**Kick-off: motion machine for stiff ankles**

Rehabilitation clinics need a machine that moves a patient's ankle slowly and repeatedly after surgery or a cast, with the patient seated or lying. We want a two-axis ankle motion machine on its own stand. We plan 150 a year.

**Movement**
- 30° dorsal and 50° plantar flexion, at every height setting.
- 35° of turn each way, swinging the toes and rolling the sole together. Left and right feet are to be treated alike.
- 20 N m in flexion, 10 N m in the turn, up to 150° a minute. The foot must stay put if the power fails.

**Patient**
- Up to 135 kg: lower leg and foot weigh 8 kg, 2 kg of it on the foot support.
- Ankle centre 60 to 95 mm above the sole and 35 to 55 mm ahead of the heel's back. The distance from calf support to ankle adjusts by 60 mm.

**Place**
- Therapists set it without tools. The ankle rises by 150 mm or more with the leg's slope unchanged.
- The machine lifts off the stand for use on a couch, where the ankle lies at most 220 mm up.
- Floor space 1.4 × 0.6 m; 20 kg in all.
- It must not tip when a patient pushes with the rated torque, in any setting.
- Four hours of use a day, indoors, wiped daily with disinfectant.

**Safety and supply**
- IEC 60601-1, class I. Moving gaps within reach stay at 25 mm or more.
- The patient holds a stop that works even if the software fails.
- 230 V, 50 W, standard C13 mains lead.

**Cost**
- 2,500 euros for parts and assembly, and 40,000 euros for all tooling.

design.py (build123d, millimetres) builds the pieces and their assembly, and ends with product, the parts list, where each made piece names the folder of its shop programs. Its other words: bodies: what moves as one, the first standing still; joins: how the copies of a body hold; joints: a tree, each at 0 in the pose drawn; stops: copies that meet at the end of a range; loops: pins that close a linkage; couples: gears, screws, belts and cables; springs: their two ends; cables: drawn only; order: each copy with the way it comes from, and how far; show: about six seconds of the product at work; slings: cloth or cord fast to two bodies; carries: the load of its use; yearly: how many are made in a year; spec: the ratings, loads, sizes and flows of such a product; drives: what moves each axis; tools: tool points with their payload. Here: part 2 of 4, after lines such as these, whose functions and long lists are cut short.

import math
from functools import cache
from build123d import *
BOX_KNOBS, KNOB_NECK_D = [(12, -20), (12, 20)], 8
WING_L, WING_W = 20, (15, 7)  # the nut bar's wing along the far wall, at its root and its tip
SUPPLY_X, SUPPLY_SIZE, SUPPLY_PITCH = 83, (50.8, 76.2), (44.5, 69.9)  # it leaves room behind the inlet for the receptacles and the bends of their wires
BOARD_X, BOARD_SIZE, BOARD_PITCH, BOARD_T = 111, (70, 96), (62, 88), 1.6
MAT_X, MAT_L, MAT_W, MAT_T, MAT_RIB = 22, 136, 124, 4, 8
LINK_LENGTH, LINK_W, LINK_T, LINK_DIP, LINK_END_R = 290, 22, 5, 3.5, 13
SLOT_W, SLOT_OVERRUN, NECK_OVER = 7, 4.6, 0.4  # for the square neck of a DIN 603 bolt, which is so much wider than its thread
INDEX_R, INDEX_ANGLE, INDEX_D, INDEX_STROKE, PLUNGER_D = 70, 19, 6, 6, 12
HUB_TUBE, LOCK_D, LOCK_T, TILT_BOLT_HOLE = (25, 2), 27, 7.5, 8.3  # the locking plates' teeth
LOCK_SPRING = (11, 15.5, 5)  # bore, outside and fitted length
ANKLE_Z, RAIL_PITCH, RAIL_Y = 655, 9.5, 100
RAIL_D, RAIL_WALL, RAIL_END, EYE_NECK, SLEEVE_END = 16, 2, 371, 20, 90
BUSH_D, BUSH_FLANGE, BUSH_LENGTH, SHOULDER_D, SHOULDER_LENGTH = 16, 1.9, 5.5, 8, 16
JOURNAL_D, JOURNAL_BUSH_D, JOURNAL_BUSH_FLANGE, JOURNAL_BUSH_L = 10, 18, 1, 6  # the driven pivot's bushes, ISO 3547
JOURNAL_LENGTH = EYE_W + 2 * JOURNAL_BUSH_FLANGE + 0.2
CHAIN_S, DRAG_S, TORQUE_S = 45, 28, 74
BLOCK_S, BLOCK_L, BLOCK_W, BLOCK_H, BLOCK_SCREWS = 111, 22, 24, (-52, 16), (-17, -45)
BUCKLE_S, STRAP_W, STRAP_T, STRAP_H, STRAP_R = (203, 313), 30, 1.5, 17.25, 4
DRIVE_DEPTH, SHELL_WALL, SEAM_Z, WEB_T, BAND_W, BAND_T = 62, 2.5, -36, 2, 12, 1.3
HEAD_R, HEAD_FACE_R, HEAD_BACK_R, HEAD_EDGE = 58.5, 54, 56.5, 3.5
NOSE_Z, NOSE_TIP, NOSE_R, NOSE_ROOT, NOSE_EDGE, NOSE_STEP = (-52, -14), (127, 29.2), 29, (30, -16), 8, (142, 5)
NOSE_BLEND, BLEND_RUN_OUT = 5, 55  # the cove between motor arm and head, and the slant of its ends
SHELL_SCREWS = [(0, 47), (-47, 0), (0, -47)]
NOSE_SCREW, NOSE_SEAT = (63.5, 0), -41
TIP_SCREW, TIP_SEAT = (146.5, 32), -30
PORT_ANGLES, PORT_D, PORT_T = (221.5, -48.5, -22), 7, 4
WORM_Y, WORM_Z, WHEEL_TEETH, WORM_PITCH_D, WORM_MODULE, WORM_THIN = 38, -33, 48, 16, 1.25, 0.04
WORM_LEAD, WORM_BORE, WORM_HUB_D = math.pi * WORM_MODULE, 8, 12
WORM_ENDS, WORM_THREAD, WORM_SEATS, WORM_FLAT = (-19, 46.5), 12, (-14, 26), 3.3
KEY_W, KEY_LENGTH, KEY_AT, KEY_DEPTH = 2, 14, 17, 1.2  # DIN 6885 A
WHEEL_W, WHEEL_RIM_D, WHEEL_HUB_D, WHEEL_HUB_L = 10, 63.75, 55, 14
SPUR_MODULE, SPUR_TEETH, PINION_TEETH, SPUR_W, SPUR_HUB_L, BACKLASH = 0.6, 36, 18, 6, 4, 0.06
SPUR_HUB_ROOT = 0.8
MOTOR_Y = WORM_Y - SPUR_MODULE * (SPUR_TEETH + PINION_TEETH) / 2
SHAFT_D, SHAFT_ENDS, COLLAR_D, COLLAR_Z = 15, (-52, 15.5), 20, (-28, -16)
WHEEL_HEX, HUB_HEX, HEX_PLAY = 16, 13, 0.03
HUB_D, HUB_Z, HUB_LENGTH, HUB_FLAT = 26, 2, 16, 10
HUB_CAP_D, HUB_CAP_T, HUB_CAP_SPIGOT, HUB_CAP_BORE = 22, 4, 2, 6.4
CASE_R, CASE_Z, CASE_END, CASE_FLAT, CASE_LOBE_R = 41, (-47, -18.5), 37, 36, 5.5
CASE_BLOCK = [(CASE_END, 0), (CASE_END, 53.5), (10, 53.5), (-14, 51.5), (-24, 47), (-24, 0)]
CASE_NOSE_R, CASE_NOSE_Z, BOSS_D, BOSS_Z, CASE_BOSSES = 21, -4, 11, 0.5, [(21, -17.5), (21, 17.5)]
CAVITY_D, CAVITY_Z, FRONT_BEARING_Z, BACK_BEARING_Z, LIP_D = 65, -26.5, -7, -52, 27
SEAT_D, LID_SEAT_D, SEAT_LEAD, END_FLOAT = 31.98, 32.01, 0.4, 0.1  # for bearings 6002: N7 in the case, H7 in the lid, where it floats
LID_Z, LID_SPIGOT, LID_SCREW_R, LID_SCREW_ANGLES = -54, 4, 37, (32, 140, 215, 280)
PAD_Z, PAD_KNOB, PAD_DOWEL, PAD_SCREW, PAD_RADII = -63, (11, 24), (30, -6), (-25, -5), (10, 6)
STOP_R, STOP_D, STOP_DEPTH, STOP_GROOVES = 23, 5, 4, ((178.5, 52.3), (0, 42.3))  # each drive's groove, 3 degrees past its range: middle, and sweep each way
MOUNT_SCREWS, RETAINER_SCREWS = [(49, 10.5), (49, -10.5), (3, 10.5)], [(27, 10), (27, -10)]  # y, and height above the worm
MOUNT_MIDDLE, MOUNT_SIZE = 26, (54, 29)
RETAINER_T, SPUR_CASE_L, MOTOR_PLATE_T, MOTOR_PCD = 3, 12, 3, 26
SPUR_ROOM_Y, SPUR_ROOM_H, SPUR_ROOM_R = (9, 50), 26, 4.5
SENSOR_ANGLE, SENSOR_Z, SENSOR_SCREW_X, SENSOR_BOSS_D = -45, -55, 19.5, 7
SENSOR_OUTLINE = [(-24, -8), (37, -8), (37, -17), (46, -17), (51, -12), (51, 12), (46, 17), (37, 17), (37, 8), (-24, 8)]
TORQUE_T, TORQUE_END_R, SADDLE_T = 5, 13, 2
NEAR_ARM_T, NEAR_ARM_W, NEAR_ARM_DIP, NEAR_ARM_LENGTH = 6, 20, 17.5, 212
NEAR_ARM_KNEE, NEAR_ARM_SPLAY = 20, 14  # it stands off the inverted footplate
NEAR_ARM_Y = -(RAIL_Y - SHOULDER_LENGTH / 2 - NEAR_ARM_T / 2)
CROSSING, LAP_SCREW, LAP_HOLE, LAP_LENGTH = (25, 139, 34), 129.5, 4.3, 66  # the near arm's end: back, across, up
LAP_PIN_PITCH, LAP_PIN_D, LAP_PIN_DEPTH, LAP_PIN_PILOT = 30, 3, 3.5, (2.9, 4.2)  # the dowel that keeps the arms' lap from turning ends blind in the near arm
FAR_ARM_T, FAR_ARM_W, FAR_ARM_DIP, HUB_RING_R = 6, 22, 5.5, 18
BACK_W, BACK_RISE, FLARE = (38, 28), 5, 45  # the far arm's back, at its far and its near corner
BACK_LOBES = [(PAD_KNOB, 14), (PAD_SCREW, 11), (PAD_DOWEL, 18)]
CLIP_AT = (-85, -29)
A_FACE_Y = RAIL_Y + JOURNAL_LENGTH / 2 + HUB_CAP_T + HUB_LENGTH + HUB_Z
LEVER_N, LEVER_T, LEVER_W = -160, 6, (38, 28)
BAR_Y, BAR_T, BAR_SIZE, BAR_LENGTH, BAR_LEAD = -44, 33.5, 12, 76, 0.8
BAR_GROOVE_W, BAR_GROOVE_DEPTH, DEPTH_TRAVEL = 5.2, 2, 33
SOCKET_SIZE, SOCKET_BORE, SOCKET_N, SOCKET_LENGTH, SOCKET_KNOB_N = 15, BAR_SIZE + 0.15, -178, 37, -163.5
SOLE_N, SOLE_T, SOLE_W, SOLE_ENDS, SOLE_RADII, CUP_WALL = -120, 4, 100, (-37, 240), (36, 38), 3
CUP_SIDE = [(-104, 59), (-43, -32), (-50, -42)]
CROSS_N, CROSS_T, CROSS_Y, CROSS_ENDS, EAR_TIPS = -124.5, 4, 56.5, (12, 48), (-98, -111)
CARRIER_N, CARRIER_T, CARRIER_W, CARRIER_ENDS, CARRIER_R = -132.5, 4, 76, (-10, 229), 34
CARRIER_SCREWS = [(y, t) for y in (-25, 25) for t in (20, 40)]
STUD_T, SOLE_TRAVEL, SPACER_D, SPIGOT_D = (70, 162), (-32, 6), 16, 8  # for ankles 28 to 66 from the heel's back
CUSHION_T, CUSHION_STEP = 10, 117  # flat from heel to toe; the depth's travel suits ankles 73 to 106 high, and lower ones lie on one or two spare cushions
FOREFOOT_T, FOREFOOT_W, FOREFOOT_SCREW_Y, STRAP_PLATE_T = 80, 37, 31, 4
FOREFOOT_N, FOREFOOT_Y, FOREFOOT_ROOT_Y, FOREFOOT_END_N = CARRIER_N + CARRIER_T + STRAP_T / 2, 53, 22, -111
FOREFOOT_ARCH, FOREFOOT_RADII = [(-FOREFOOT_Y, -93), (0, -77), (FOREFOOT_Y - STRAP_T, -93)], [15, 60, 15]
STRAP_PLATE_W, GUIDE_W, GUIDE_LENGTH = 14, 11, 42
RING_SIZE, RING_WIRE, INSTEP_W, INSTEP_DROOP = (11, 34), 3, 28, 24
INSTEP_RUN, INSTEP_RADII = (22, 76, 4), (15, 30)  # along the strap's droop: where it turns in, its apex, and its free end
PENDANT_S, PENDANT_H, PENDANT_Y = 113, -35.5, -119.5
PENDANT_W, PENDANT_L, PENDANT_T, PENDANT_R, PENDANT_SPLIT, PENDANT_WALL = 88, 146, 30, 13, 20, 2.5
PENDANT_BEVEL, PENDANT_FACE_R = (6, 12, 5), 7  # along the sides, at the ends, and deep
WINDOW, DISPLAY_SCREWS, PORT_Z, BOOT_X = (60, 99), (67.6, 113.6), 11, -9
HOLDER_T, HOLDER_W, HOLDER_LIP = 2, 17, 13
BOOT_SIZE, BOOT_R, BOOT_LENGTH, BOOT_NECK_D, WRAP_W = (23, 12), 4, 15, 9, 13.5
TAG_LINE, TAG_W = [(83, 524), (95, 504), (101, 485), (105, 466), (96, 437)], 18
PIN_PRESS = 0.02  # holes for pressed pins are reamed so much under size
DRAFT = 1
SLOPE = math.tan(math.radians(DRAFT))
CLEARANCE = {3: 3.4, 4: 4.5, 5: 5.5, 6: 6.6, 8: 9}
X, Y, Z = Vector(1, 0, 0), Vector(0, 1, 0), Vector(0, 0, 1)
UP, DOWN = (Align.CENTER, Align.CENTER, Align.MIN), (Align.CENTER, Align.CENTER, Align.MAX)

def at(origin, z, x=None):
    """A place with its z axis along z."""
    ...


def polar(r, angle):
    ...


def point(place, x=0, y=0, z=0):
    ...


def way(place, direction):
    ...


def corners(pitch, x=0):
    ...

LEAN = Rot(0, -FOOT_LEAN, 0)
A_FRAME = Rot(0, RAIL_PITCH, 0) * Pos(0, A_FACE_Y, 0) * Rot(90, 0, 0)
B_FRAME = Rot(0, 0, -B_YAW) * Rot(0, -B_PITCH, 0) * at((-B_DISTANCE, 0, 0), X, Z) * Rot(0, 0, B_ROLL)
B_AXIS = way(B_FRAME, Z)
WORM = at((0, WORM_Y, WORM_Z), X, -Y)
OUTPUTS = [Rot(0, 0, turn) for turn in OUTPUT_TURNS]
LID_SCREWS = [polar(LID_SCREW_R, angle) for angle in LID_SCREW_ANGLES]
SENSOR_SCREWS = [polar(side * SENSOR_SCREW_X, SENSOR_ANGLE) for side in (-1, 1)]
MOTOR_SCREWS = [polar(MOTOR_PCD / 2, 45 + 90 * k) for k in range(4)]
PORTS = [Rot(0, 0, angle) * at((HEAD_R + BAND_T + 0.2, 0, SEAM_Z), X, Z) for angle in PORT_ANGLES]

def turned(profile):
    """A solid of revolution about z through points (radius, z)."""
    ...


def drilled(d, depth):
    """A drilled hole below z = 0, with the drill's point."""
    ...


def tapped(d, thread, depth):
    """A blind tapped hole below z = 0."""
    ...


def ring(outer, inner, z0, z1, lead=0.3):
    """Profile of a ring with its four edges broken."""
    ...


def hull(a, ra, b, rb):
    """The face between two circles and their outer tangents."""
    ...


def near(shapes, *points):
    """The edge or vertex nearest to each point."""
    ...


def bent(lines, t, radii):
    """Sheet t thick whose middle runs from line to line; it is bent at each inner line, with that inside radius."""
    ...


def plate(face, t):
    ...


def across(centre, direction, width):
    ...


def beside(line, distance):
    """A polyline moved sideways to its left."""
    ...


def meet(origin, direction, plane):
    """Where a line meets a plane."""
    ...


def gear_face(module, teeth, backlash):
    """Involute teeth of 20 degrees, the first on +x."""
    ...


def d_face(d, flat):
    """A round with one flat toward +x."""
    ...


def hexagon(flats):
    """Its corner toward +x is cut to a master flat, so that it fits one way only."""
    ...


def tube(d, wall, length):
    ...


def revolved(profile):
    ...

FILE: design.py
# Drive unit


def nose_outline(inset):
    """The motor arm, tangent to the head."""
    tip_y = NOSE_TIP[1]
    with BuildSketch() as nose:
        add(hull((NOSE_ROOT[0], (tip_y + NOSE_R + NOSE_ROOT[1]) / 2), (tip_y + NOSE_R - NOSE_ROOT[1]) / 2 - inset, NOSE_TIP, NOSE_R - inset))
        with Locations((0, tip_y)):
            SlotCenterPoint((NOSE_ROOT[0] / 2, 0), (NOSE_ROOT[0], 0), 2 * (NOSE_R - inset))
    return nose.sketch


@cache
def drive_skin(side, inset):
    """The front (1) or back (-1) half of the housing, or with inset the room inside it."""
    k, lip = (side + 1) // 2, SEAM_Z + side * BAND_W / 2
    face, face_r = (-DRIVE_DEPTH, 0)[k] - side * inset, (HEAD_BACK_R, HEAD_FACE_R)[k] - inset
    with BuildPart() as nose:
        extrude(Plane.XY.offset(SEAM_Z) * nose_outline(inset), abs(NOSE_Z[k] - SEAM_Z) - inset, taper=DRAFT)
        fillet(nose.edges().group_by(Axis.Z)[-1], NOSE_EDGE - inset)
        if side > 0:
            with BuildSketch(Plane.XZ) as step:
                x, top, drop = NOSE_STEP[0] - inset / 2, NOSE_Z[1] - inset, NOSE_STEP[1]
                Polygon((x - 1, top + 1), (x + drop, top - drop), (x + 30, top - drop), (x + 30, top + 1), align=None)
                fillet(near(step.vertices(), (x + drop, top - drop)), 3 + inset)
            extrude(amount=-2 * HEAD_R, mode=Mode.SUBTRACT)
        else:
            mirror(about=Plane.XY.offset(SEAM_Z), mode=Mode.REPLACE)
    lip_r, roof = HEAD_R - inset - SLOPE * BAND_W / 2, NOSE_Z[k] - side * inset
    foot = (face_r + (lip_r - face_r) * (roof - face) / (lip - face), roof)
    with BuildPart() as cove:
        with BuildSketch(Plane.XZ) as section:
            Polygon((0, face), (face_r, face), foot, (foot[0] + 2 * NOSE_BLEND, roof), (foot[0], lip), (0, lip), align=None)
            fillet(near(section.vertices(), foot), NOSE_BLEND + inset)
        revolve(axis=Axis.Z)
        run_out = extrude(nose_outline(NOSE_EDGE + 1), NOSE_BLEND + inset, taper=BLEND_RUN_OUT, mode=Mode.PRIVATE)
        add(Pos(0, 0, roof) * (run_out if side > 0 else run_out.mirror(Plane.XY)), mode=Mode.INTERSECT)
    with BuildPart() as skin:
        with BuildSketch(Plane.XZ) as section:
            Polygon((0, face), (face_r, face), (lip_r, lip), (HEAD_R - inset, SEAM_Z), (0, SEAM_Z), align=None)
            fillet(near(section.vertices(), (face_r, face)), HEAD_EDGE - inset)
        revolve(axis=Axis.Z)
        add([nose.part, cove.part])
    return skin.part


def drive_outline(inset):
    with BuildSketch() as outline:
        Circle(HEAD_R - inset)
        add(nose_outline(inset))
    return outline.sketch


def tapered(d, length):
    """A boss or hole with draft, d across at z = 0 and wider above."""
    return turned([(0, 0), (d / 2, 0), (d / 2 + SLOPE * length, length), (0, length)])


SEAT_FLOOR = 2
SCREW_WELLS = {1: [*[at((*p, CASE_Z[1]), Z) for p in SHELL_SCREWS], at((*NOSE_SCREW, NOSE_SEAT), Z)],
               -1: [*[at((*p, CASE_Z[0]), -Z) for p in SHELL_SCREWS], at((*TIP_SCREW, TIP_SEAT), -Z)]}


def screw_wells(side):
    return [well * Pos(0, 0, SEAT_FLOOR) * tapered(6.2, 30) for well in SCREW_WELLS[side]]


def port_notches(side):
    """The band's pads lie in these notches of the rim."""
    half, depth = BAND_W / 2 + 1.4, side * (BAND_W / 2 - 0.3)
    notch = plate(Face(Wire.make_polygon([(0, -half), (depth, 0.2 - half), (depth, half - 0.2), (0, half)])), 2 * PORT_T + 4)
    return [port * notch for port in PORTS]


def drive_shell(side):
    """A shell, with pillars that stand on the gear case and sink its screws, and a boss for the other shell's screw in the motor arm."""
    head, nose = (0, NOSE_Z[1]) if side > 0 else (-DRIVE_DEPTH, NOSE_Z[0])
    boss = SCREW_WELLS[-side][-1]
    with BuildPart() as shell:
        add(drive_skin(side, 0))
        add(drive_skin(side, SHELL_WALL), mode=Mode.SUBTRACT)
        split(bisect_by=Plane(Z * (SEAM_Z + side * WEB_T / 2), z_dir=Z * side), keep=Keep.TOP)
        add(port_notches(side), mode=Mode.SUBTRACT)
        for well, roof in zip(SCREW_WELLS[side], [head] * len(SHELL_SCREWS) + [nose]):
            with Locations(well):
                add(tapered(9.4, abs(roof - well.position.Z) - 1.5))
                Hole(CLEARANCE[3] / 2, SEAT_FLOOR)
        add(screw_wells(side), mode=Mode.SUBTRACT)
        with Locations(boss * Rot(180, 0, 0)):
            height = abs(nose - NOSE_STEP[1] * (side > 0) - boss.position.Z) - SHELL_WALL
            add(tapered(5.8, height + 1))
            Cylinder(1.15, height - 0.2, align=UP, mode=Mode.SUBTRACT)
    return shell.part


def make_front_shell():
    with BuildPart() as shell:
        add(drive_shell(1))
        Hole(COLLAR_D / 2 + 2, SHELL_WALL)
        with Locations(*CASE_BOSSES):
            Hole(BOSS_D / 2 + 0.3, SHELL_WALL)
    return shell.part


def mounting_pads(play=0):
    """The lid's two feet, one on each side of the sensor board."""
    with BuildSketch() as pads:
        add(hull(PAD_KNOB, PAD_RADII[0] + play, PAD_DOWEL, PAD_RADII[1] + play))
        with Locations(PAD_SCREW):
            Circle(PAD_RADII[0] + play)
    return pads.sketch


def make_back_shell():
    with BuildPart() as shell:
        add(drive_shell(-1))
        extrude(Plane.XY.offset(-DRIVE_DEPTH) * mounting_pads(0.4), SHELL_WALL, mode=Mode.SUBTRACT)
    return shell.part


def drive_band(ports):
    """A T-section band over the shells' seam, with pads for cable boots; its ports are open to the front, so that finished cables are laid in."""
    with BuildPart() as band:
        seam = Plane.XY.offset(SEAM_Z)
        extrude(seam * drive_outline(-BAND_T - 0.2), BAND_W / 2, both=True)
        extrude(seam * drive_outline(-0.2), BAND_W / 2, both=True, mode=Mode.SUBTRACT)
        extrude(seam * drive_outline(-0.5), WEB_T / 2 - 0.15, both=True)
        extrude(seam * drive_outline(SHELL_WALL), WEB_T, both=True, mode=Mode.SUBTRACT)
        with Locations(*[port * Pos(0, 0, -0.5) for port in PORTS]):
            Box(BAND_W - 1.2, BAND_W + 2, PORT_T - 0.5, align=DOWN)
        with Locations(*[PORTS[k] for k in ports]):
            Hole(PORT_D / 2, PORT_T + 1)
            Box(BAND_W, PORT_D, 2 * PORT_T + 2, align=(Align.MIN, Align.CENTER, Align.CENTER), mode=Mode.SUBTRACT)
    return band.part


def make_band_a():
    return drive_band((0, 1))


def make_band_b():
    return drive_band((2,))


@cache
def lid_outline():
    with BuildSketch() as outline:
        Circle(CASE_R)
        for distance, angle in ((CASE_END, 0), (CASE_FLAT, SENSOR_ANGLE)):
            with Locations(polar(distance, angle)):
                Rectangle(CASE_R, 2 * CASE_R, align=(Align.MIN, Align.CENTER), rotation=angle, mode=Mode.SUBTRACT)
    return outline.sketch


@cache
def case_outline():
    with BuildSketch() as outline:
        add(lid_outline())
        Polygon(*CASE_BLOCK, align=None)
        for screw in SHELL_SCREWS[1:]:
            add(hull((0, 0), CASE_LOBE_R, screw, CASE_LOBE_R))
        roots = [(CASE_BLOCK[-1][0], 33), (-CASE_R, CASE_LOBE_R), (-CASE_R, -CASE_LOBE_R), (CASE_LOBE_R, -CASE_R), (-CASE_LOBE_R, -CASE_R)]
        fillet(near(outline.vertices(), *roots), 6.5)
    return outline.sketch


@cache
def case_nose():
    with BuildSketch() as nose:
        for boss in CASE_BOSSES:
            add(hull((0, 0), CASE_NOSE_R, boss, BOSS_D / 2 + 1))
        add(hull(CASE_BOSSES[0], BOSS_D / 2 + 1, CASE_BOSSES[1], BOSS_D / 2 + 1))
        Polygon((0, 0), *CASE_BOSSES, align=None)
    return nose.sketch


WORM_BORES = [(13, WORM_ENDS[0] - 0.7), (15.99, WORM_ENDS[0]), (20, WORM_SEATS[0]), (22, WORM_SEATS[1])]  # diameter and floor: relief, K7 for bearing 688, worm, H7 for 30/8
SHELL_THREAD, LID_THREAD, MOUNT_THREAD, BOSS_THREAD = (5, 6.5), (7, 9), (8, 10), (11, 14)


def bearing_seat(d, mouth, shoulder, end):
    r, lead = d / 2, math.copysign(SEAT_LEAD, shoulder - mouth)
    return turned([(0, mouth), (r + SEAT_LEAD, mouth), (r, mouth + lead), (r, shoulder), (LIP_D / 2, shoulder), (LIP_D / 2, end), (0, end)])


def make_gear_case():
    back, front = CASE_Z
    with BuildPart() as case:
        extrude(Plane.XY.offset(back) * case_outline(), front - back)
        extrude(Plane.XY.offset(front) * case_nose(), CASE_NOSE_Z - front)
        with Locations(*[(x, y, BOSS_Z) for x, y in CASE_BOSSES]):
            Cylinder(BOSS_D / 2, BOSS_Z - CASE_NOSE_Z, align=DOWN)
            add(tapped(5, *BOSS_THREAD), mode=Mode.SUBTRACT)
        add(turned([(0, back), (CAVITY_D / 2 + SEAT_LEAD, back), (CAVITY_D / 2, back + SEAT_LEAD), (CAVITY_D / 2, CAVITY_Z), (0, CAVITY_Z)]), mode=Mode.SUBTRACT)
        add(bearing_seat(SEAT_D, CAVITY_Z, FRONT_BEARING_Z, CASE_NOSE_Z), mode=Mode.SUBTRACT)
        for d, floor in WORM_BORES:
            with Locations(WORM * Pos(0, 0, floor)):
                Cylinder(d / 2, CASE_END - floor, align=UP, mode=Mode.SUBTRACT)
        for (d, _), mouth in ((WORM_BORES[1], WORM_SEATS[0]), (WORM_BORES[3], CASE_END)):
            with Locations(WORM * Pos(0, 0, mouth)):
                Cone(d / 2, d / 2 + SEAT_LEAD, SEAT_LEAD, align=DOWN, mode=Mode.SUBTRACT)
        with Locations(*[at((CASE_END, y, WORM_Z + z), X) for y, z in MOUNT_SCREWS + RETAINER_SCREWS]):
            add(tapped(3, *MOUNT_THREAD), mode=Mode.SUBTRACT)
        with Locations(*[at((x, y, z), out) for x, y in SHELL_SCREWS for z, out in ((front, Z), (back, -Z))]):
            add(tapped(3, *SHELL_THREAD), mode=Mode.SUBTRACT)
        with Locations(*[at((x, y, back), -Z) for x, y in LID_SCREWS]):
            add(tapped(3, *LID_THREAD), mode=Mode.SUBTRACT)
    return case.part


def stop_groove(middle, sweep):
    with BuildSketch() as groove:
        with BuildLine(mode=Mode.PRIVATE) as arc:
            CenterArc((0, 0), STOP_R, middle - sweep, 2 * sweep)
        SlotArc(arc.edge(), STOP_D + 0.6)
    return groove.sketch


SPIGOT_Z, LID_SPIGOT_D, LID_SEAT_Z = CASE_Z[0] + LID_SPIGOT, CAVITY_D - 0.06, LID_Z + 3.2
KNOB_THREAD, PAD_THREAD, SENSOR_THREAD, DOWEL_D, DOWEL_DEPTH = (12, 15), (10, 12.5), (5.5, 6.5), 6, 10


def make_gear_lid():
    with BuildPart() as lid:
        extrude(Plane.XY.offset(LID_Z) * lid_outline(), CASE_Z[0] - LID_Z)
        add(turned([(0, CASE_Z[0]), (LID_SPIGOT_D / 2, CASE_Z[0]), (LID_SPIGOT_D / 2, SPIGOT_Z - SEAT_LEAD), (LID_SPIGOT_D / 2 - SEAT_LEAD, SPIGOT_Z), (0, SPIGOT_Z)]))
        extrude(Plane.XY.offset(PAD_Z) * mounting_pads(), LID_Z - PAD_Z)
        with Locations(*[at((x, y, SENSOR_Z), -Z) for x, y in SENSOR_SCREWS]):
            Cylinder(SENSOR_BOSS_D / 2, LID_Z - SENSOR_Z, align=DOWN)
            add(tapped(3, *SENSOR_THREAD), mode=Mode.SUBTRACT)
        add(bearing_seat(LID_SEAT_D, SPIGOT_Z, BACK_BEARING_Z - END_FLOAT, LID_Z), mode=Mode.SUBTRACT)
        for groove in STOP_GROOVES:
            extrude(Plane.XY.offset(SPIGOT_Z) * stop_groove(*groove), -STOP_DEPTH, mode=Mode.SUBTRACT)
        with Locations(*[at((x, y, LID_Z), -Z) for x, y in LID_SCREWS]):
            CounterBoreHole(CLEARANCE[3] / 2, 3, LID_SEAT_Z - LID_Z, CASE_Z[0] - LID_Z)
        for place, d, depths in ((PAD_KNOB, 8, KNOB_THREAD), (PAD_SCREW, 6, PAD_THREAD)):
            with Locations(at((*place, PAD_Z), -Z)):
                add(tapped(d, *depths), mode=Mode.SUBTRACT)
        with Locations(at((*PAD_DOWEL, PAD_Z), -Z)):
            Cylinder((DOWEL_D - PIN_PRESS) / 2, DOWEL_DEPTH, align=DOWN, mode=Mode.SUBTRACT)
            add(drilled(DOWEL_D - 0.2, DOWEL_DEPTH + 1), mode=Mode.SUBTRACT)
    return lid.part


# The wheel and the hub sit on hexagons with turned corners
WHEEL_SEAT, HUB_SEAT = (9.1, COLLAR_Z[0] - WHEEL_HUB_L + 0.2, COLLAR_Z[0]), (7.35, HUB_Z - 0.5, SHAFT_ENDS[1])  # radius, from, to
SHAFT_PROFILE = [(0, SHAFT_ENDS[0]), (SHAFT_D / 2 - 0.5, SHAFT_ENDS[0]), (SHAFT_D / 2, SHAFT_ENDS[0] + 0.5), (SHAFT_D / 2, WHEEL_SEAT[1]), WHEEL_SEAT[:2],
                 (WHEEL_SEAT[0], COLLAR_Z[0]), (COLLAR_D / 2, COLLAR_Z[0]), (COLLAR_D / 2, COLLAR_Z[1]), (SHAFT_D / 2, COLLAR_Z[1]), (SHAFT_D / 2, HUB_SEAT[1] - 0.5),
                 HUB_SEAT[:2], (HUB_SEAT[0], SHAFT_ENDS[1] - 0.5), (HUB_SEAT[0] - 0.5, SHAFT_ENDS[1]), (0, SHAFT_ENDS[1])]
SHAFT_THREAD, MAGNET = (15, 18), (6, 2.5)


def make_output_shaft():
    with BuildPart() as shaft:
        add(revolved(SHAFT_PROFILE))
        for flats, (_, start, end) in ((WHEEL_HEX, WHEEL_SEAT), (HUB_HEX, HUB_SEAT)):
            with BuildSketch(Plane.XY.offset(start)):
                Circle(COLLAR_D)
                add(hexagon(flats - HEX_PLAY), mode=Mode.SUBTRACT)
            extrude(amount=end - start, mode=Mode.SUBTRACT)
        with Locations((0, 0, SHAFT_ENDS[1])):
            add(tapped(6, *SHAFT_THREAD), mode=Mode.SUBTRACT)
        with Locations((0, 0, SHAFT_ENDS[0])):
            Cylinder(MAGNET[0] / 2 + 0.05, MAGNET[1], align=UP, mode=Mode.SUBTRACT)
    return shaft.part


WORM_SHAFT_R, TAIL_R, WORM_COLLAR = WORM_BORE / 2, WORM_BORE / 2 - 0.005, (5, WORM_SEATS[0] + 0.3)  # the tail slides in its bearing
WORM_SHAFT_PROFILE = [(0, WORM_ENDS[0]), (TAIL_R - 0.4, WORM_ENDS[0]), (TAIL_R, WORM_ENDS[0] + 0.4), (TAIL_R, WORM_COLLAR[1]), WORM_COLLAR, (WORM_COLLAR[0], -WORM_THREAD),
                      (WORM_SHAFT_R, -WORM_THREAD), (WORM_SHAFT_R, WORM_ENDS[1] - 0.4), (WORM_SHAFT_R - 0.4, WORM_ENDS[1]), (0, WORM_ENDS[1])]
WORM_END_THREAD, WORM_FLAT_START = (9, 12), CASE_END - 0.5


def key_seat():
    with BuildSketch(Plane.YZ.offset(WORM_SHAFT_R - KEY_DEPTH)) as seat:
        with Locations((0, KEY_AT)):
            SlotOverall(KEY_LENGTH, KEY_W, rotation=90)
    return seat.sketch


def make_worm_shaft():
    """Its end screw clamps worm, thrust bearing and spur gear against the collar."""
    with BuildPart() as shaft:
        add(revolved(WORM_SHAFT_PROFILE).rotate(Axis.Z, 90))
        extrude(key_seat(), KEY_W, mode=Mode.SUBTRACT)
        with Locations((WORM_FLAT, 0, WORM_FLAT_START)):
            Box(2, 8, 12, align=(Align.MIN, Align.CENTER, Align.MIN), mode=Mode.SUBTRACT)
        with Locations((0, 0, WORM_ENDS[1])):
            add(tapped(4, *WORM_END_THREAD), mode=Mode.SUBTRACT)
    return shaft.part


SPUR_HUB_D, SPUR_BORE, PINION_BORE, PINION_W = 12, (8.04, WORM_FLAT + 0.02), (6.04, 2.52), SPUR_W + 1


def make_spur_gear():
    with BuildPart() as gear:
        extrude(gear_face(SPUR_MODULE, SPUR_TEETH, BACKLASH), SPUR_W)
        Cylinder(SPUR_HUB_D / 2, SPUR_HUB_L, align=DOWN)
        fillet(near(gear.edges(), (SPUR_HUB_D / 2, 0, 0)), SPUR_HUB_ROOT)
        extrude(d_face(*SPUR_BORE), SPUR_W, both=True, mode=Mode.SUBTRACT)
    return gear.part


def make_pinion():
    with BuildPart() as pinion:
        extrude(gear_face(SPUR_MODULE, PINION_TEETH, BACKLASH), PINION_W)
        extrude(d_face(*PINION_BORE), PINION_W, mode=Mode.SUBTRACT)
    return pinion.part


def mount_outline():
    """Across the worm; x is the drive's y."""
    with BuildSketch() as outline:
        RectangleRounded(*MOUNT_SIZE, 4)
        with Locations(*[(y - MOUNT_MIDDLE, z) for y, z in MOUNT_SCREWS]):
            Circle(3.2 / 2, mode=Mode.SUBTRACT)
    return outline.sketch


def mount_plate(t, hole_y, hole_d):
    with BuildPart() as mount:
        with BuildSketch():
            add(mount_outline())
            with Locations((hole_y - MOUNT_MIDDLE, 0)):
                Circle(hole_d / 2, mode=Mode.SUBTRACT)
        extrude(amount=t)
    return mount.part


def make_bearing_retainer():
    """It takes the worm's thrust, and has four screws round the bearing."""
    with BuildPart() as retainer:
        add(mount_plate(RETAINER_T, WORM_Y, 18))
        for d, places in ((3.2, RETAINER_SCREWS), (8, [(MOTOR_Y, 0)])):
            with Locations(*[(y - MOUNT_MIDDLE, z) for y, z in places]):
                Hole(d / 2, RETAINER_T)
    return retainer.part


def spur_room():
    start, centre = SPUR_ROOM_Y[0] - MOUNT_MIDDLE, SPUR_ROOM_Y[1] - MOUNT_MIDDLE - SPUR_ROOM_H / 2
    with BuildSketch() as room:
        with Locations((centre, 0)):
            Rectangle(centre - start, SPUR_ROOM_H, align=(Align.MAX, Align.CENTER))
            Circle(SPUR_ROOM_H / 2)
        fillet(room.vertices().group_by(Axis.X)[0], SPUR_ROOM_R)
    return room.sketch


def make_spur_case():
    """Between retainer and motor plate it shuts the spur pair in, with 3 g of the worm set's grease."""
    with BuildPart() as case:
        extrude(mount_outline(), SPUR_CASE_L)
        extrude(spur_room(), SPUR_CASE_L, mode=Mode.SUBTRACT)
    return case.part


def make_motor_plate():
    with BuildPart() as mount:
        add(mount_plate(MOTOR_PLATE_T, MOTOR_Y, 16.1))
        with Locations(*[(MOTOR_Y - MOUNT_MIDDLE + x, y) for x, y in MOTOR_SCREWS]):
            Hole(3.2 / 2, MOTOR_PLATE_T)
    return mount.part


SPACER_PROFILE = ring(COLLAR_D, SHAFT_D + 0.1, 0, HUB_Z - FRONT_BEARING_Z)
HUB_PILOT = HUB_HEX - 0.2
HUB_PROFILE = ring(HUB_D, HUB_PILOT, 0, HUB_LENGTH, 0.4)


def make_shaft_spacer():
    return revolved(SPACER_PROFILE)


def make_output_hub():
    """The flat clocks it in its arm, and ends in a shoulder for it. After welding, the pilot is reamed and the hexagon broached."""
    with BuildPart() as hub:
        add(revolved(HUB_PROFILE))
        extrude(hexagon(HUB_HEX), HUB_LENGTH, mode=Mode.SUBTRACT)
        with Locations((HUB_FLAT, 0, 0)):
            Box(HUB_D, HUB_D, FAR_ARM_T, align=(Align.MIN, Align.CENTER, Align.MIN), mode=Mode.SUBTRACT)
    return hub.part


HUB_CAP_R, HUB_SPIGOT_R, JOURNAL_R, JOURNAL_END = HUB_CAP_D / 2, (HUB_HEX - HEX_PLAY) / 2, JOURNAL_D / 2 - 0.01, HUB_CAP_T + JOURNAL_LENGTH
CAP_FLANGE = [(HUB_CAP_BORE / 2, -HUB_CAP_SPIGOT), (HUB_SPIGOT_R - 0.4, -HUB_CAP_SPIGOT), (HUB_SPIGOT_R, 0.4 - HUB_CAP_SPIGOT), (HUB_SPIGOT_R, 0), (HUB_CAP_R, 0),
              (HUB_CAP_R, HUB_CAP_T - 0.5), (HUB_CAP_R - 0.5, HUB_CAP_T)]
HUB_CAP_PROFILE = [*CAP_FLANGE, (HUB_CAP_BORE / 2, HUB_CAP_T)]
JOURNAL_PROFILE = [*CAP_FLANGE, (JOURNAL_R, HUB_CAP_T), (JOURNAL_R, JOURNAL_END - 0.3), (JOURNAL_R - 0.3, JOURNAL_END), (HUB_CAP_BORE / 2, JOURNAL_END)]


def make_hub_cap():
    """z = 0 lies on drive B's hub, which its screw clamps on the shaft; the spigot centres it in the hexagon."""
    return revolved(HUB_CAP_PROFILE)


def make_pivot_journal():
    """Drive A's hub cap, with the journal that the far eye runs on. The screw clamps it from end to end, and so takes no bending."""
    return revolved(JOURNAL_PROFILE)


def hub_hole(place):
    return Plane(place * Pos(0, 0, HUB_Z)) * d_face(HUB_D + 0.2, HUB_FLAT + 0.05)


def make_sensor_board():
    with BuildPart() as board:
        with BuildSketch() as outline:
            Polygon(*SENSOR_OUTLINE, align=None)
            fillet(outline.vertices(), 1)
            with GridLocations(2 * SENSOR_SCREW_X, 0, 2, 1):
                Circle(1.6, mode=Mode.SUBTRACT)
        extrude(amount=BOARD_T)
    return board.part


def make_torque_arm():
    with BuildPart() as arm:
        with BuildSketch():
            for boss in CASE_BOSSES:
                add(hull(boss, 7, (TORQUE_S, 0), TORQUE_END_R))
            Polygon((CASE_BOSSES[0][0] + 1, CASE_BOSSES[0][1]), (TORQUE_S, 0), (CASE_BOSSES[1][0] + 1, CASE_BOSSES[1][1]), align=None)
            with Locations(*CASE_BOSSES):
                Circle(5.2 / 2, mode=Mode.SUBTRACT)
            with Locations((TORQUE_S, 0)):
                Circle(2.5, mode=Mode.SUBTRACT)
        extrude(amount=TORQUE_T)
    return arm.part


TORQUE_POST = (14, 4.3, A_FACE_Y - BOSS_Z - TORQUE_T - RAIL_Y - RAIL_D / 2 - SADDLE_T)


def make_torque_post():
    return tube(*TORQUE_POST)


# Bracket

ARM, ARM_BEND, NEAR_ARM_BEND = Rot(0, -NEAR_ARM_DIP, 0), 7.5, 12

ARM_UP, ARM_KNEE = way(ARM, Z), point(ARM, -NEAR_ARM_KNEE, NEAR_ARM_Y)
ARM_CORNER = point(ARM, -NEAR_ARM_LENGTH, NEAR_ARM_Y - (NEAR_ARM_LENGTH - NEAR_ARM_KNEE) * math.tan(math.radians(NEAR_ARM_SPLAY)))
CROSS_WAY = way(ARM, (-CROSSING[0], CROSSING[1], CROSSING[2])).normalized()
LAP = Plane(ARM_CORNER, x_dir=CROSS_WAY, z_dir=CROSS_WAY.cross(ARM_UP))  # its normal points to the foot
LAP_SCREWS = [Location(LAP) * Pos(LAP_SCREW, y, NEAR_ARM_T / 2) for y in (-4.5, 4.5)]
LAP_PIN = Location(LAP) * Pos(LAP_SCREW - LAP_PIN_PITCH, 0, NEAR_ARM_T / 2)
BACK = Plane(B_FRAME * Pos(0, 0, PAD_Z - FAR_ARM_T / 2))
FAR_ARM = Plane(A_FRAME * Pos(0, 0, HUB_Z + FAR_ARM_T / 2) * Rot(0, 0, RAIL_PITCH))


def make_near_arm():
    end = ARM_CORNER + CROSS_WAY * (LAP_SCREW + 9)
    with BuildPart() as arm:
        add(bent([*[across(p, ARM_UP, NEAR_ARM_W) for p in (Y * NEAR_ARM_Y, ARM_KNEE, ARM_CORNER)], across(end, LAP.y_dir, NEAR_ARM_W)], NEAR_ARM_T, [NEAR_ARM_BEND] * 2))
        with Locations(at(Y * NEAR_ARM_Y, Y)):
            Cylinder(NEAR_ARM_W / 2, NEAR_ARM_T)
            Hole(3, NEAR_ARM_T)
        with Locations(*LAP_SCREWS):
            Hole(2, NEAR_ARM_T)
        with Locations(LAP_PIN):
            Cylinder(LAP_PIN_D / 2, LAP_PIN_DEPTH, align=DOWN, mode=Mode.SUBTRACT)
            add(drilled(*LAP_PIN_PILOT), mode=Mode.SUBTRACT)
    return arm.part


def make_far_arm():
    """It flares toward its back, which the flexion torque twists."""
    lap = LAP.offset((NEAR_ARM_T + FAR_ARM_T) / 2)
    out = way(Rot(0, -FAR_ARM_DIP, 0), -X)
    far_corner, near_corner = meet(FAR_ARM.origin, out, BACK), meet(lap.origin, CROSS_WAY, BACK)
    root, waist = [across(p, Y.cross(out), FAR_ARM_W) for p in (FAR_ARM.origin, far_corner - out * FLARE)]
    upward = B_AXIS.cross(Y).normalized()
    with BuildPart() as arm:
        add(bent([waist, across(far_corner + upward * BACK_RISE, upward, BACK_W[0]), across(near_corner, B_AXIS.cross(lap.z_dir), BACK_W[1]),
                  across(near_corner - CROSS_WAY * LAP_LENGTH, lap.y_dir, FAR_ARM_W)], FAR_ARM_T, [ARM_BEND] * 2))
        add(bent([root, waist], FAR_ARM_T, []))
        with BuildSketch(FAR_ARM):
            Circle(HUB_RING_R)
            add(hull((CLIP_AT[0], -10), 9, CLIP_AT, 6))
        extrude(amount=FAR_ARM_T / 2, both=True)
        with BuildSketch(BACK):
            add([hull(*a, *b) for a, b in zip(BACK_LOBES, BACK_LOBES[1:] + BACK_LOBES[:1])])
            Polygon(*[centre for centre, _ in BACK_LOBES], align=None)
        extrude(amount=FAR_ARM_T / 2, both=True)
        extrude(hub_hole(A_FRAME * OUTPUTS[0]), FAR_ARM_T, both=True, mode=Mode.SUBTRACT)
        for plane, centre, d in ((FAR_ARM, CLIP_AT, 4), (BACK, PAD_KNOB, 8.2), (BACK, PAD_SCREW, CLEARANCE[6]), (BACK, PAD_DOWEL, DOWEL_D + 0.1)):
            with Locations(plane), Locations(centre):
                Hole(d / 2, FAR_ARM_T)
        with Locations(*LAP_SCREWS):
            Hole(LAP_HOLE / 2, FAR_ARM_T)
        with Locations(LAP_PIN):
            Hole((LAP_PIN_D - PIN_PRESS) / 2, FAR_ARM_T)
    return arm.part


# Footplate


def make_lever():
    """One bend takes it from the skew face of drive B into the plane of the sole."""
    root, upper = Plane(LEAN.inverse() * B_FRAME * Pos(0, 0, HUB_Z + LEVER_T / 2)), Plane.YZ.offset(LEVER_N)
    edge = root.z_dir.cross(X).normalized()
    knee, tip = meet(root.origin, edge.cross(root.z_dir), upper), Vector(LEVER_N, BAR_Y, BAR_T)
    with BuildPart() as lever:
        add(bent([across(root.origin, edge, LEVER_W[0]), across(knee, edge, LEVER_W[0]), across(tip, edge, LEVER_W[1])], LEVER_T, [ARM_BEND]))
        with Locations(root):
            Cylinder(LEVER_W[0] / 2 + 1, LEVER_T)
        extrude(hub_hole(LEAN.inverse() * B_FRAME * OUTPUTS[1]), LEVER_T, both=True, mode=Mode.SUBTRACT)
        with Locations(tip):
            Box(2 * LEVER_T, SOCKET_SIZE + 0.1, SOCKET_SIZE + 0.1, mode=Mode.SUBTRACT)
    return lever.part


def make_bar_socket():
    """Once lever and nut are welded on, the knob's thread is tapped through nut and wall, and then the bore is broached."""
    with BuildPart() as socket:
        with BuildSketch(Plane.YZ):
            Rectangle(SOCKET_SIZE, SOCKET_SIZE)
            Rectangle(SOCKET_BORE, SOCKET_BORE, mode=Mode.SUBTRACT)
        extrude(amount=SOCKET_LENGTH)
        with Locations((SOCKET_KNOB_N - SOCKET_N, 0, 0)):
            Cylinder(5 / 2, SOCKET_SIZE, align=UP, mode=Mode.SUBTRACT)
    return socket.part


BAR_GROOVE_X = SOCKET_KNOB_N - CROSS_N - DEPTH_TRAVEL / 2


def bar_groove():
    """The knob's stud runs in this groove, whose ends limit the travel."""
    with BuildSketch(Plane.XY.offset(BAR_SIZE / 2)) as groove:
        with Locations((BAR_GROOVE_X, 0)):
            SlotCenterToCenter(DEPTH_TRAVEL - 0.15, BAR_GROOVE_W)
    return groove.sketch


def bar_section():
    with BuildSketch(Plane.YZ) as section:
        RectangleRounded(BAR_SIZE, BAR_SIZE, 1)
    return section.sketch


def make_slide_bar():
    with BuildPart() as bar:
        extrude(bar_section(), -BAR_LENGTH)
        chamfer(bar.edges().group_by(Axis.X)[0], BAR_LEAD)
        extrude(bar_groove(), -BAR_GROOVE_DEPTH, mode=Mode.SUBTRACT)
    return bar.part


def spacer_way():
    """The notch that the lower sole spacer slides into."""
    with BuildSketch() as notch:
        SlotCenterPoint((0, STUD_T[0]), (0, STUD_T[0] + SOLE_TRAVEL[0]), SPACER_D + 1)
    return notch.sketch


def make_cross_plate():
    mid, (low, top) = CROSS_N + CROSS_T / 2, CROSS_ENDS
    ears = [((EAR_TIPS[0], side * CROSS_Y, low), (EAR_TIPS[1], side * CROSS_Y, top)) for side in (-1, 1)]
    with BuildPart() as cross:
        add(bent([ears[0], *[((mid, y, low), (mid, y, top)) for y in (-CROSS_Y, CROSS_Y)], ears[1]], CROSS_T, [CROSS_T, CROSS_T]))
        with Locations(Plane.YZ.offset(mid)), Locations(*CARRIER_SCREWS):
            Hole(2, CROSS_T)
        extrude(Plane.YZ.offset(mid) * spacer_way(), CROSS_T, both=True, mode=Mode.SUBTRACT)
    return cross.part


PACKER_T = CROSS_N - CARRIER_N - CARRIER_T


def make_carrier_packer():
    with BuildPart() as packer:
        with BuildSketch():
            with Locations((0, sum(CROSS_ENDS) / 2)):
                RectangleRounded(CARRIER_W - 10, CROSS_ENDS[1] - CROSS_ENDS[0], 4)
            add(spacer_way(), mode=Mode.SUBTRACT)
            with Locations(*CARRIER_SCREWS):
                Circle(CLEARANCE[4] / 2, mode=Mode.SUBTRACT)
        extrude(amount=PACKER_T)
    return packer.part


def make_carrier():
    with BuildPart() as carrier:
        with BuildSketch():
            with Locations((0, sum(CARRIER_ENDS) / 2)):
                RectangleRounded(CARRIER_W, CARRIER_ENDS[1] - CARRIER_ENDS[0], CARRIER_R)
            with Locations(*[(0, t + sum(SOLE_TRAVEL) / 2) for t in STUD_T]):
                SlotOverall(SOLE_TRAVEL[1] - SOLE_TRAVEL[0] + SPIGOT_D + 0.05, SPIGOT_D + 0.25, rotation=90, mode=Mode.SUBTRACT)
            with Locations(*CARRIER_SCREWS):
                Circle(CLEARANCE[4] / 2, mode=Mode.SUBTRACT)
            with Locations(*[(side * FOREFOOT_SCREW_Y, FOREFOOT_T) for side in (-1, 1)]):
                Circle(CLEARANCE[4] / 2, mode=Mode.SUBTRACT)
        extrude(amount=CARRIER_T)
    return carrier.part


SOLE_GAP = SOLE_N - CARRIER_N - CARRIER_T
STUD_PROFILE = [(2.5, 0.3 - CARRIER_T), (SPIGOT_D / 2 - 0.3, 0.3 - CARRIER_T), (SPIGOT_D / 2, 0.6 - CARRIER_T), (SPIGOT_D / 2, 0), (SPACER_D / 2, 0),
                (SPACER_D / 2, SOLE_GAP - 0.3), (SPACER_D / 2 - 0.3, SOLE_GAP), (2.5, SOLE_GAP)]


def make_sole_spacer():
    return revolved(STUD_PROFILE)


def sole_outline(inset):
    with BuildSketch() as outline:
        with Locations((0, sum(SOLE_ENDS) / 2)):
            Rectangle(SOLE_W - 2 * inset, SOLE_ENDS[1] - SOLE_ENDS[0] - 2 * inset)
        fillet(outline.vertices().group_by(Axis.Y)[0], SOLE_RADII[0] - inset)
        fillet(outline.vertices().group_by(Axis.Y)[-1], SOLE_RADII[1] - inset)
    return outline.sketch


SOLE_OUTSIDE, SOLE_INSIDE = (0, 0, 3), (CUP_WALL, SOLE_T, 1.5)


def sole_block(inset, z, edge):
    """The heel cup's outer or inner wall, with draft, from z up."""
    with BuildPart() as block:
        extrude(Plane(Z * (z + 80), x_dir=-X, z_dir=-Z) * sole_outline(inset - 80 * SLOPE), 80, taper=DRAFT)
        fillet(block.edges().group_by(Axis.Z)[0], edge)
    return block.part


def below_rim():
    """All that lies under the rim of the heel cup."""
    rim, heel, toe = [(t, n - SOLE_N) for n, t in CUP_SIDE], SOLE_ENDS[0] - 30, SOLE_ENDS[1] + 30
    with BuildPart() as below:
        with BuildSketch(Plane.YZ) as side:
            Polygon((heel, -30), (toe, -30), (toe, SOLE_T), (rim[0][0] + 2, SOLE_T), *rim, (heel, rim[-1][1]), align=None)
            fillet(near(side.vertices(), rim[0], rim[1]), 5)
        extrude(amount=SOLE_W, both=True)
    return below.part


def make_sole():
    """z = 0 is its back; y runs toward the toes."""
    with BuildPart() as sole:
        add(sole_block(*SOLE_OUTSIDE))
        add(sole_block(*SOLE_INSIDE), mode=Mode.SUBTRACT)
        add(below_rim(), mode=Mode.INTERSECT)
        with Locations(*[(0, t, SOLE_T) for t in STUD_T]):
            CounterSinkHole(5.3 / 2, 5.6, SOLE_T, 90)
    return sole.part


def make_cushion():
    with BuildPart() as cushion:
        with BuildSketch():
            add(sole_outline(1))
            with Locations((0, CUSHION_STEP)):
                Rectangle(2 * SOLE_W, 2 * CUSHION_STEP, align=DOWN[1:], mode=Mode.SUBTRACT)
            add(sole_outline(CUP_WALL + 2))
        extrude(amount=CUSHION_T)
    return cushion.part


def forefoot_length(side, arch, radii):
    """Hook-and-loop webbing, screwed to the carrier on one side only; it runs over the arch to a free end."""
    line = [(side * FOREFOOT_ROOT_Y, FOREFOOT_N), (arch[0][0], FOREFOOT_N), *arch, (arch[-1][0], FOREFOOT_END_N)]
    with BuildPart() as strap:
        add(bent([across((n, y, FOREFOOT_T), Z, FOREFOOT_W) for y, n in line], STRAP_T, [STRAP_T, *radii]))
        with Locations(at((FOREFOOT_N, side * FOREFOOT_SCREW_Y, FOREFOOT_T), X)):
            Hole(CLEARANCE[4] / 2, STRAP_T)
    return strap.part


def make_forefoot_strap():
    return forefoot_length(-1, FOREFOOT_ARCH, FOREFOOT_RADII)


def make_forefoot_flap():
    line = [(FOREFOOT_ARCH[0][0], FOREFOOT_N), *FOREFOOT_ARCH, (FOREFOOT_ARCH[-1][0], FOREFOOT_N)]
    return forefoot_length(1, beside(line, STRAP_T)[3:0:-1], [r + STRAP_T for r in FOREFOOT_RADII])


def make_strap_plate():
    with BuildPart() as clamp:
        with BuildSketch():
            RectangleRounded(STRAP_PLATE_W, FOREFOOT_W - 2, 3)
            Circle(2, mode=Mode.SUBTRACT)
        extrude(amount=STRAP_PLATE_T)
    return clamp.part


EAR_EDGE = Vector(EAR_TIPS[1] - EAR_TIPS[0], 0, CROSS_ENDS[1] - CROSS_ENDS[0]).normalized()
EAR_OUT = Y.cross(EAR_EDGE)
RING_AT = Vector(sum(EAR_TIPS) / 2, 0, sum(CROSS_ENDS) / 2) + EAR_OUT * (RING_WIRE + RING_SIZE[0]) / 2


def make_instep_strap():
    """One end is sewn round the near ring; the other runs through the far ring and back over the instep, where hook and loop set it."""
    fold, gap, layer = RING_AT + EAR_OUT * ((RING_SIZE[0] - RING_WIRE - STRAP_T) / 2), 3.5, STRAP_T + 0.1
    droop, inner, outer = Pos(fold + EAR_OUT * 18) * Rot(0, INSTEP_DROOP, 0), CROSS_Y - gap, CROSS_Y + gap
    (knee, apex, end), (side, top) = INSTEP_RUN, INSTEP_RADII
    under = [(end, -outer), (knee, -outer), (apex, 0), (knee, inner)]
    over = [(knee, outer), *beside(under, -layer)[2::-1]]
    folds = [across(fold + EAR_OUT * out + Y * y, EAR_EDGE, INSTEP_W) for out, y in ((13, layer - outer), (0, -inner), (0, -outer), (0, inner), (0, outer))]
    under, over = [[across(point(droop, x, y, -7 * min(x / knee, 1)), way(droop, Z), INSTEP_W) for x, y in run] for run in (under[1:], over)]
    with BuildPart() as strap:
        add(bent(folds[:3] + under + folds[3:] + over, STRAP_T, [STRAP_T, STRAP_T, side, top, side, STRAP_T, STRAP_T, side, top + layer, side + layer]))
    return strap.part


# Pendant

HOLDER_Y, HOLDER_BACK = -PENDANT_H, RAIL_Y + BLOCK_W / 2 + PENDANT_Y
DISPLAY_Z = 19.4
STOP_PORT, BOOT_PORT = at((0, PENDANT_L / 2, PORT_Z), Y, X), at((BOOT_X, -PENDANT_L / 2, PORT_Z), -Y, X)


def make_pendant_back():
    wall = PENDANT_WALL
    with BuildPart() as back:
        with BuildSketch():
            RectangleRounded(PENDANT_W, PENDANT_L, PENDANT_R)
        extrude(amount=PENDANT_SPLIT)
        fillet(back.edges().group_by(Axis.Z)[0], 4)
        # Shoulders hang on the holder; ribs keep the back off its screws
        with BuildSketch(Plane.XY.offset(5)):
            with Locations((0, HOLDER_Y + HOLDER_W / 2)):
                RectangleRounded(PENDANT_W + 5, 15, 1.5, align=UP[1:])
        extrude(amount=PENDANT_SPLIT - 5)
        with BuildSketch():
            with Locations((-22, 20), (22, 20)):
                SlotOverall(70, 4, rotation=90)
        extrude(amount=HOLDER_BACK + HOLDER_T + 0.2)
        with BuildSketch(Plane.XY.offset(wall)):
            RectangleRounded(PENDANT_W - 2 * wall, PENDANT_L - 2 * wall, PENDANT_R - wall)
        extrude(amount=PENDANT_SPLIT, mode=Mode.SUBTRACT)
        with Locations(*[(x, y, 1) for x, y in corners(DISPLAY_SCREWS)]):
            Cylinder(4.5, DISPLAY_Z - 1, align=UP)
            Cylinder(1.6, DISPLAY_Z, align=UP, mode=Mode.SUBTRACT)
            Cylinder(3, 2 * (DISPLAY_Z - 3), mode=Mode.SUBTRACT)
        for port, d in ((STOP_PORT, 10.2), (BOOT_PORT, BOOT_NECK_D)):
            with Locations(port):
                Hole(d / 2, wall)
        with Locations(BOOT_PORT):  # open to the split, so that the finished cable is laid in
            Box(BOOT_NECK_D, PENDANT_SPLIT, 2 * wall, align=(Align.CENTER, Align.MIN, Align.CENTER), mode=Mode.SUBTRACT)
    return back.part


def pendant_crown(inset, top):
    """The front's outside, or with inset the room under it: a rim and a wide bevel."""
    side, end, depth = PENDANT_BEVEL
    with BuildPart() as crown:
        for z in (PENDANT_SPLIT, PENDANT_T - depth - inset):
            with BuildSketch(Plane.XY.offset(z)):
                RectangleRounded(PENDANT_W - 2 * inset, PENDANT_L - 2 * inset, PENDANT_R - inset)
        with BuildSketch(Plane.XY.offset(top)):
            RectangleRounded(PENDANT_W - 2 * side, PENDANT_L - 2 * end, PENDANT_FACE_R)
        loft(ruled=True)
    return crown.part


def make_pendant_front():
    glass = DISPLAY_Z + BOARD_T + 5
    with BuildPart() as front:
        add(pendant_crown(0, PENDANT_T))
        add(pendant_crown(PENDANT_WALL, glass), mode=Mode.SUBTRACT)
        with BuildSketch(Plane.XY.offset(glass)):
            Rectangle(*WINDOW)
        with BuildSketch(Plane.XY.offset(PENDANT_T)):
            Rectangle(WINDOW[0] + 3, WINDOW[1] + 3)
        loft(mode=Mode.SUBTRACT)
        with Locations(*[(x, y, DISPLAY_Z + BOARD_T) for x, y in corners(DISPLAY_SCREWS)]):
            Cylinder(3.2, 5.5, align=UP)
            Cylinder(1.15, 7, align=UP, mode=Mode.SUBTRACT)
    return front.part


def make_pendant_holder():
    t, x = HOLDER_T, PENDANT_W / 2 + 0.3 + HOLDER_T / 2
    back, front = HOLDER_BACK + t / 2, PENDANT_T + 0.3 + t / 2
    with BuildPart() as holder:
        section = ((HOLDER_LIP - x, front), (-x, front), (-x, back), (x, back), (x, front), (x - HOLDER_LIP, front))
        add(bent([across((u, HOLDER_Y, z), Y, HOLDER_W) for u, z in section], t, [t] * 4))
        fillet(near(holder.edges(), *[(side * (x - HOLDER_LIP), HOLDER_Y + end * HOLDER_W / 2, front) for side in (-1, 1) for end in (-1, 1)]), 3)
        with BuildSketch(Plane.XY.offset(HOLDER_BACK)):
            add(hull((BLOCK_S - PENDANT_S, HOLDER_Y - 4), 11, (BLOCK_S - PENDANT_S, HOLDER_Y + BLOCK_SCREWS[1]), 8))
            with Locations(*[(BLOCK_S - PENDANT_S, HOLDER_Y + h) for h in BLOCK_SCREWS]):
                Circle(CLEARANCE[6] / 2, mode=Mode.SUBTRACT)
        extrude(amount=t)
    return holder.part


def make_cable_wrap():
    """Hook-and-loop tape round the pendant's boot; its tail ties up the coiled cable."""
    x, y = [(size + STRAP_T) / 2 for size in BOOT_SIZE]
    lap, over = BOOT_SIZE[0] / 2 - BOOT_R, -y - STRAP_T - 0.1
    line = ((-lap, -y), (x, -y), (x, y), (-x, y), (-x, over), (lap, over))
    with BuildPart() as wrap:
        add(bent([across((*p, WRAP_W / 2), Z, WRAP_W) for p in line], STRAP_T, [BOOT_R] * 4))
    return wrap.part


def make_cable_tag():
    with BuildPart() as tag:
        with BuildSketch():
            line = [(x - TAG_LINE[0][0], z - TAG_LINE[0][1]) for x, z in TAG_LINE]
            Polygon(*beside(line, TAG_W / 2), *beside(line[::-1], TAG_W / 2), align=None)
        extrude(amount=STRAP_T)
    return tag.part


# Bought parts


def headed(d, length, head, key):
    """A screw: head is its profile above z = 0, key the width of its hexagon socket."""
    with BuildPart() as screw:
        add(turned([(0, -length), (0.38 * d, -length), (d / 2, 0.12 * d - length), (d / 2, min(head[0][1], 0)), *head, (0, head[-1][1])]))
        with BuildSketch(Plane.XY.offset(head[-1][1])):
            RegularPolygon(key / 2, 6, major_radius=False)
        extrude(amount=-0.42 * d, mode=Mode.SUBTRACT)
    return screw.part


@cache
def button_screw(d, length):  # ISO 7380
    r, h, key = {3: (2.85, 1.65, 2), 4: (3.8, 2.2, 2.5), 5: (4.75, 2.75, 3), 6: (5.25, 3.3, 4)}[d]
    return headed(d, length, [(r, 0), (r, 0.15 * h), (0.9 * r, 0.4 * h), (0.7 * r, 0.75 * h), (0.46 * r, h)], key)


@cache
def cap_screw(d, length):  # ISO 4762
    r = 0.75 * d + 0.5
    return headed(d, length, [(r, 0), (r, 0.9 * d), (0.9 * r, d)], 0.8 * d)


def countersunk_screw(d, length):  # ISO 10642
    return headed(d, length, [(d / 2 + 0.01, 0.01 - 0.62 * d), (1.12 * d, 0)], 0.6 * d)


def set_screw(d, length):  # ISO 4026
    return headed(d, length, [(d / 2 - 0.1, 0)], d / 2)


def dog_screw():  # ISO 4028; z = 0 is the root of its dog
    with BuildPart() as screw:
        with Locations((0, 0, 6.5)):
            add(set_screw(6, 6.5))
        Cylinder(2, 1.5, align=DOWN)
    return screw.part


def stud(d, length):
    return turned([(0, 0), (d / 2, 0), (d / 2, length - 0.5), (d / 2 - 0.45, length), (0, length)])


@cache
def tapping_screw(d, length):
    return turned([(0, -length), (0.1 * d, -length), (d / 2, 0.8 * d - length), (d / 2, 0), (0.945 * d, 0), (0.945 * d, 0.48 * d), (0.63 * d, 0.83 * d), (0, 0.83 * d)])


def shoulder_screw():  # ISO 7379
    with BuildPart() as screw:
        add(headed(SHOULDER_D, SHOULDER_LENGTH, [(6.5, 0), (6.5, 5), (6, 5.5)], 4))
        Cylinder(SHOULDER_D / 2, SHOULDER_LENGTH, align=DOWN)
        Cylinder(3, SHOULDER_LENGTH + 11, align=DOWN)
    return screw.part


@cache
def nut(d, flats, height, collar=0):
    with BuildPart() as piece:
        with BuildSketch():
            RegularPolygon(flats / 2, 6, major_radius=False)
        extrude(amount=height)
        if collar:
            Cylinder(0.46 * flats, height + collar, align=UP)
        Hole(d / 2, height + collar)
    return piece.part


def carriage_bolt(d, length, head_d, head_h, neck):  # DIN 603
    with BuildPart() as bolt:
        add(turned([(0, -length), (d / 2, -length), (d / 2, 0), (head_d / 2, 0), (head_d / 2, 0.15 * head_h), (0.36 * head_d, 0.6 * head_h), (0.18 * head_d, 0.9 * head_h), (0, head_h)]))
        Box(d + NECK_OVER, d + NECK_OVER, neck, align=DOWN)
    return bolt.part


@cache
def washer(bore, d, t, z=0):
    return turned([(bore / 2, z), (d / 2, z), (d / 2, z + t), (bore / 2, z + t)])


def dowel(d, length):  # ISO 2338 and 8734
    return turned([(0, 0), (0.4 * d, 0), (d / 2, 0.1 * d), (d / 2, length - 0.1 * d), (0.4 * d, length), (0, length)])


def clinch_nut(d, shank, body, height):
    return turned([(d / 2, -0.9), (shank / 2, -0.9), (shank / 2, 0), (body / 2, 0), (body / 2, height), (d / 2, height)])


def slot_nut():
    with BuildPart() as piece:
        with BuildSketch(Plane.YZ):
            Polygon((-5.1, -1.8), (5.1, -1.8), (5.1, -3.2), (3, -5.3), (-3, -5.3), (-5.1, -3.2), align=None)
        extrude(amount=6, both=True)
        Hole(2.5, 6)
    return piece.part


def rubber_foot(d, tip, height, floor, hole):
    return turned([(hole / 2, 0), (d / 2, 0), (d / 2, -2), (tip / 2, -height), (hole + 0.1, -height), (hole + 0.1, -floor), (hole / 2, -floor)])


def knob(thread, stud, neck, head, lobes):
    """A hand knob above z = 0; neck and head are (diameter, height). Without a stud it is a nut."""
    with BuildPart() as piece:
        with BuildSketch(Plane.XY.offset(neck[1])):
            Circle(head[0] / 2)
            scallop = 1.1 * head[0] / lobes
            with PolarLocations(head[0] / 2 + 0.45 * scallop, lobes):
                Circle(scallop, mode=Mode.SUBTRACT)
        extrude(amount=head[1])
        edge, top = min(head[1] / 4, 3), neck[1] + head[1]
        add(turned([(0, neck[1]), (head[0] / 2 - edge, neck[1]), (head[0] / 2 + 0.1, neck[1] + edge), (head[0] / 2 + 0.1, top - edge), (head[0] / 2 - edge, top), (0, top)]), mode=Mode.INTERSECT)
        if neck[1]:
            Cylinder(neck[0] / 2, neck[1], align=UP)
        if stud:
            Cylinder(thread / 2, stud, align=DOWN)
        else:
            Hole(thread / 2, max(top - 2, 6))
    return piece.part


def box_knob():
    with BuildPart() as piece:
        add(knob(6, 15, (KNOB_NECK_D, 50), (19, 4), 8))
        with Locations((0, 0, 54)):
            Cylinder(7, 17, align=UP)
    return piece.part


def clamp_lever(thread, depth, length):
    """An adjustable clamping lever with a female thread; its handle points along +x."""
    height = depth + 7
    with BuildPart() as lever:
        add(turned([(0, depth), (thread / 2, depth), (thread / 2, 0), (thread, 0), (thread + 1, 4), (thread + 1, height - 1), (thread, height), (0, height)]))
        with BuildSketch(Plane.XY.offset(height - 6)):
            Polygon((0, -5), (length, -3.5), (length, 3.5), (0, 5), align=None)
        extrude(amount=5)
    return lever.part


def plunger_body():
    """z = 0 is the link's outer face; the pin's collar runs in its chamber."""
    bore, chamber = INDEX_D / 2 + 0.04, 10 + INDEX_STROKE
    return turned([(bore, -LINK_T), (PLUNGER_D / 2, -LINK_T), (PLUNGER_D / 2, 22), (bore, 22), (bore, chamber), (4.5, chamber), (4.5, 8), (bore, 8)])


def plunger_pin():
    r, tip = INDEX_D / 2, -LINK_T - INDEX_STROKE + 1
    return turned([(0, tip), (r - 0.8, tip), (r, tip + 0.8), (r, 8), (4.3, 8), (4.3, 10), (r, 10), (r, 22.2), (6, 22.2), (6, 29), (10.5, 33), (10.5, 36), (7, 39), (0, 39)])


def yoke_lock_plate():
    """Its spring lies in the pocket."""
    bore, pocket, floor = TILT_BOLT_HOLE / 2, LOCK_SPRING[1] / 2 + 0.25, LOCK_T - LOCK_SPRING[2]
    return turned([(bore, 0), (LOCK_D / 2, 0), (LOCK_D / 2, LOCK_T), (pocket, LOCK_T), (pocket, floor), (bore, floor)])


def ribbed_mat():
    with BuildPart() as mat:
        Box(MAT_L, MAT_W, MAT_T / 2, align=DOWN)
        with GridLocations(MAT_RIB, 0, MAT_L // MAT_RIB, 1):
            Box(MAT_RIB - 3, MAT_W, MAT_T, align=DOWN)
        # Its far front corner is cut away for the nut bar's wing
        with Locations((-MAT_L / 2, MAT_W / 2)):
            Box(2 * (WING_L + 2), 2 * WING_W[0], MAT_T, align=DOWN, mode=Mode.SUBTRACT)
    return mat.part


SUPPLY_PLUGS = [(0, -33, 11.6), (0, 33, 11.6)]  # mains in, 24 V out


def power_supply():
    with BuildPart() as supply:
        Box(*SUPPLY_SIZE, BOARD_T, align=UP)
        with Locations(*corners(SUPPLY_PITCH)):
            Hole(1.6, BOARD_T)
        Box(SUPPLY_SIZE[0], SUPPLY_PITCH[1] - 12, 22, align=UP)
        with Locations(*SUPPLY_PLUGS):
            Box(16, 7, 11, align=DOWN)
    return supply.part


INLET_TABS = [(-17, -5), (-17, 5), (17, 0)]  # live, neutral, earth
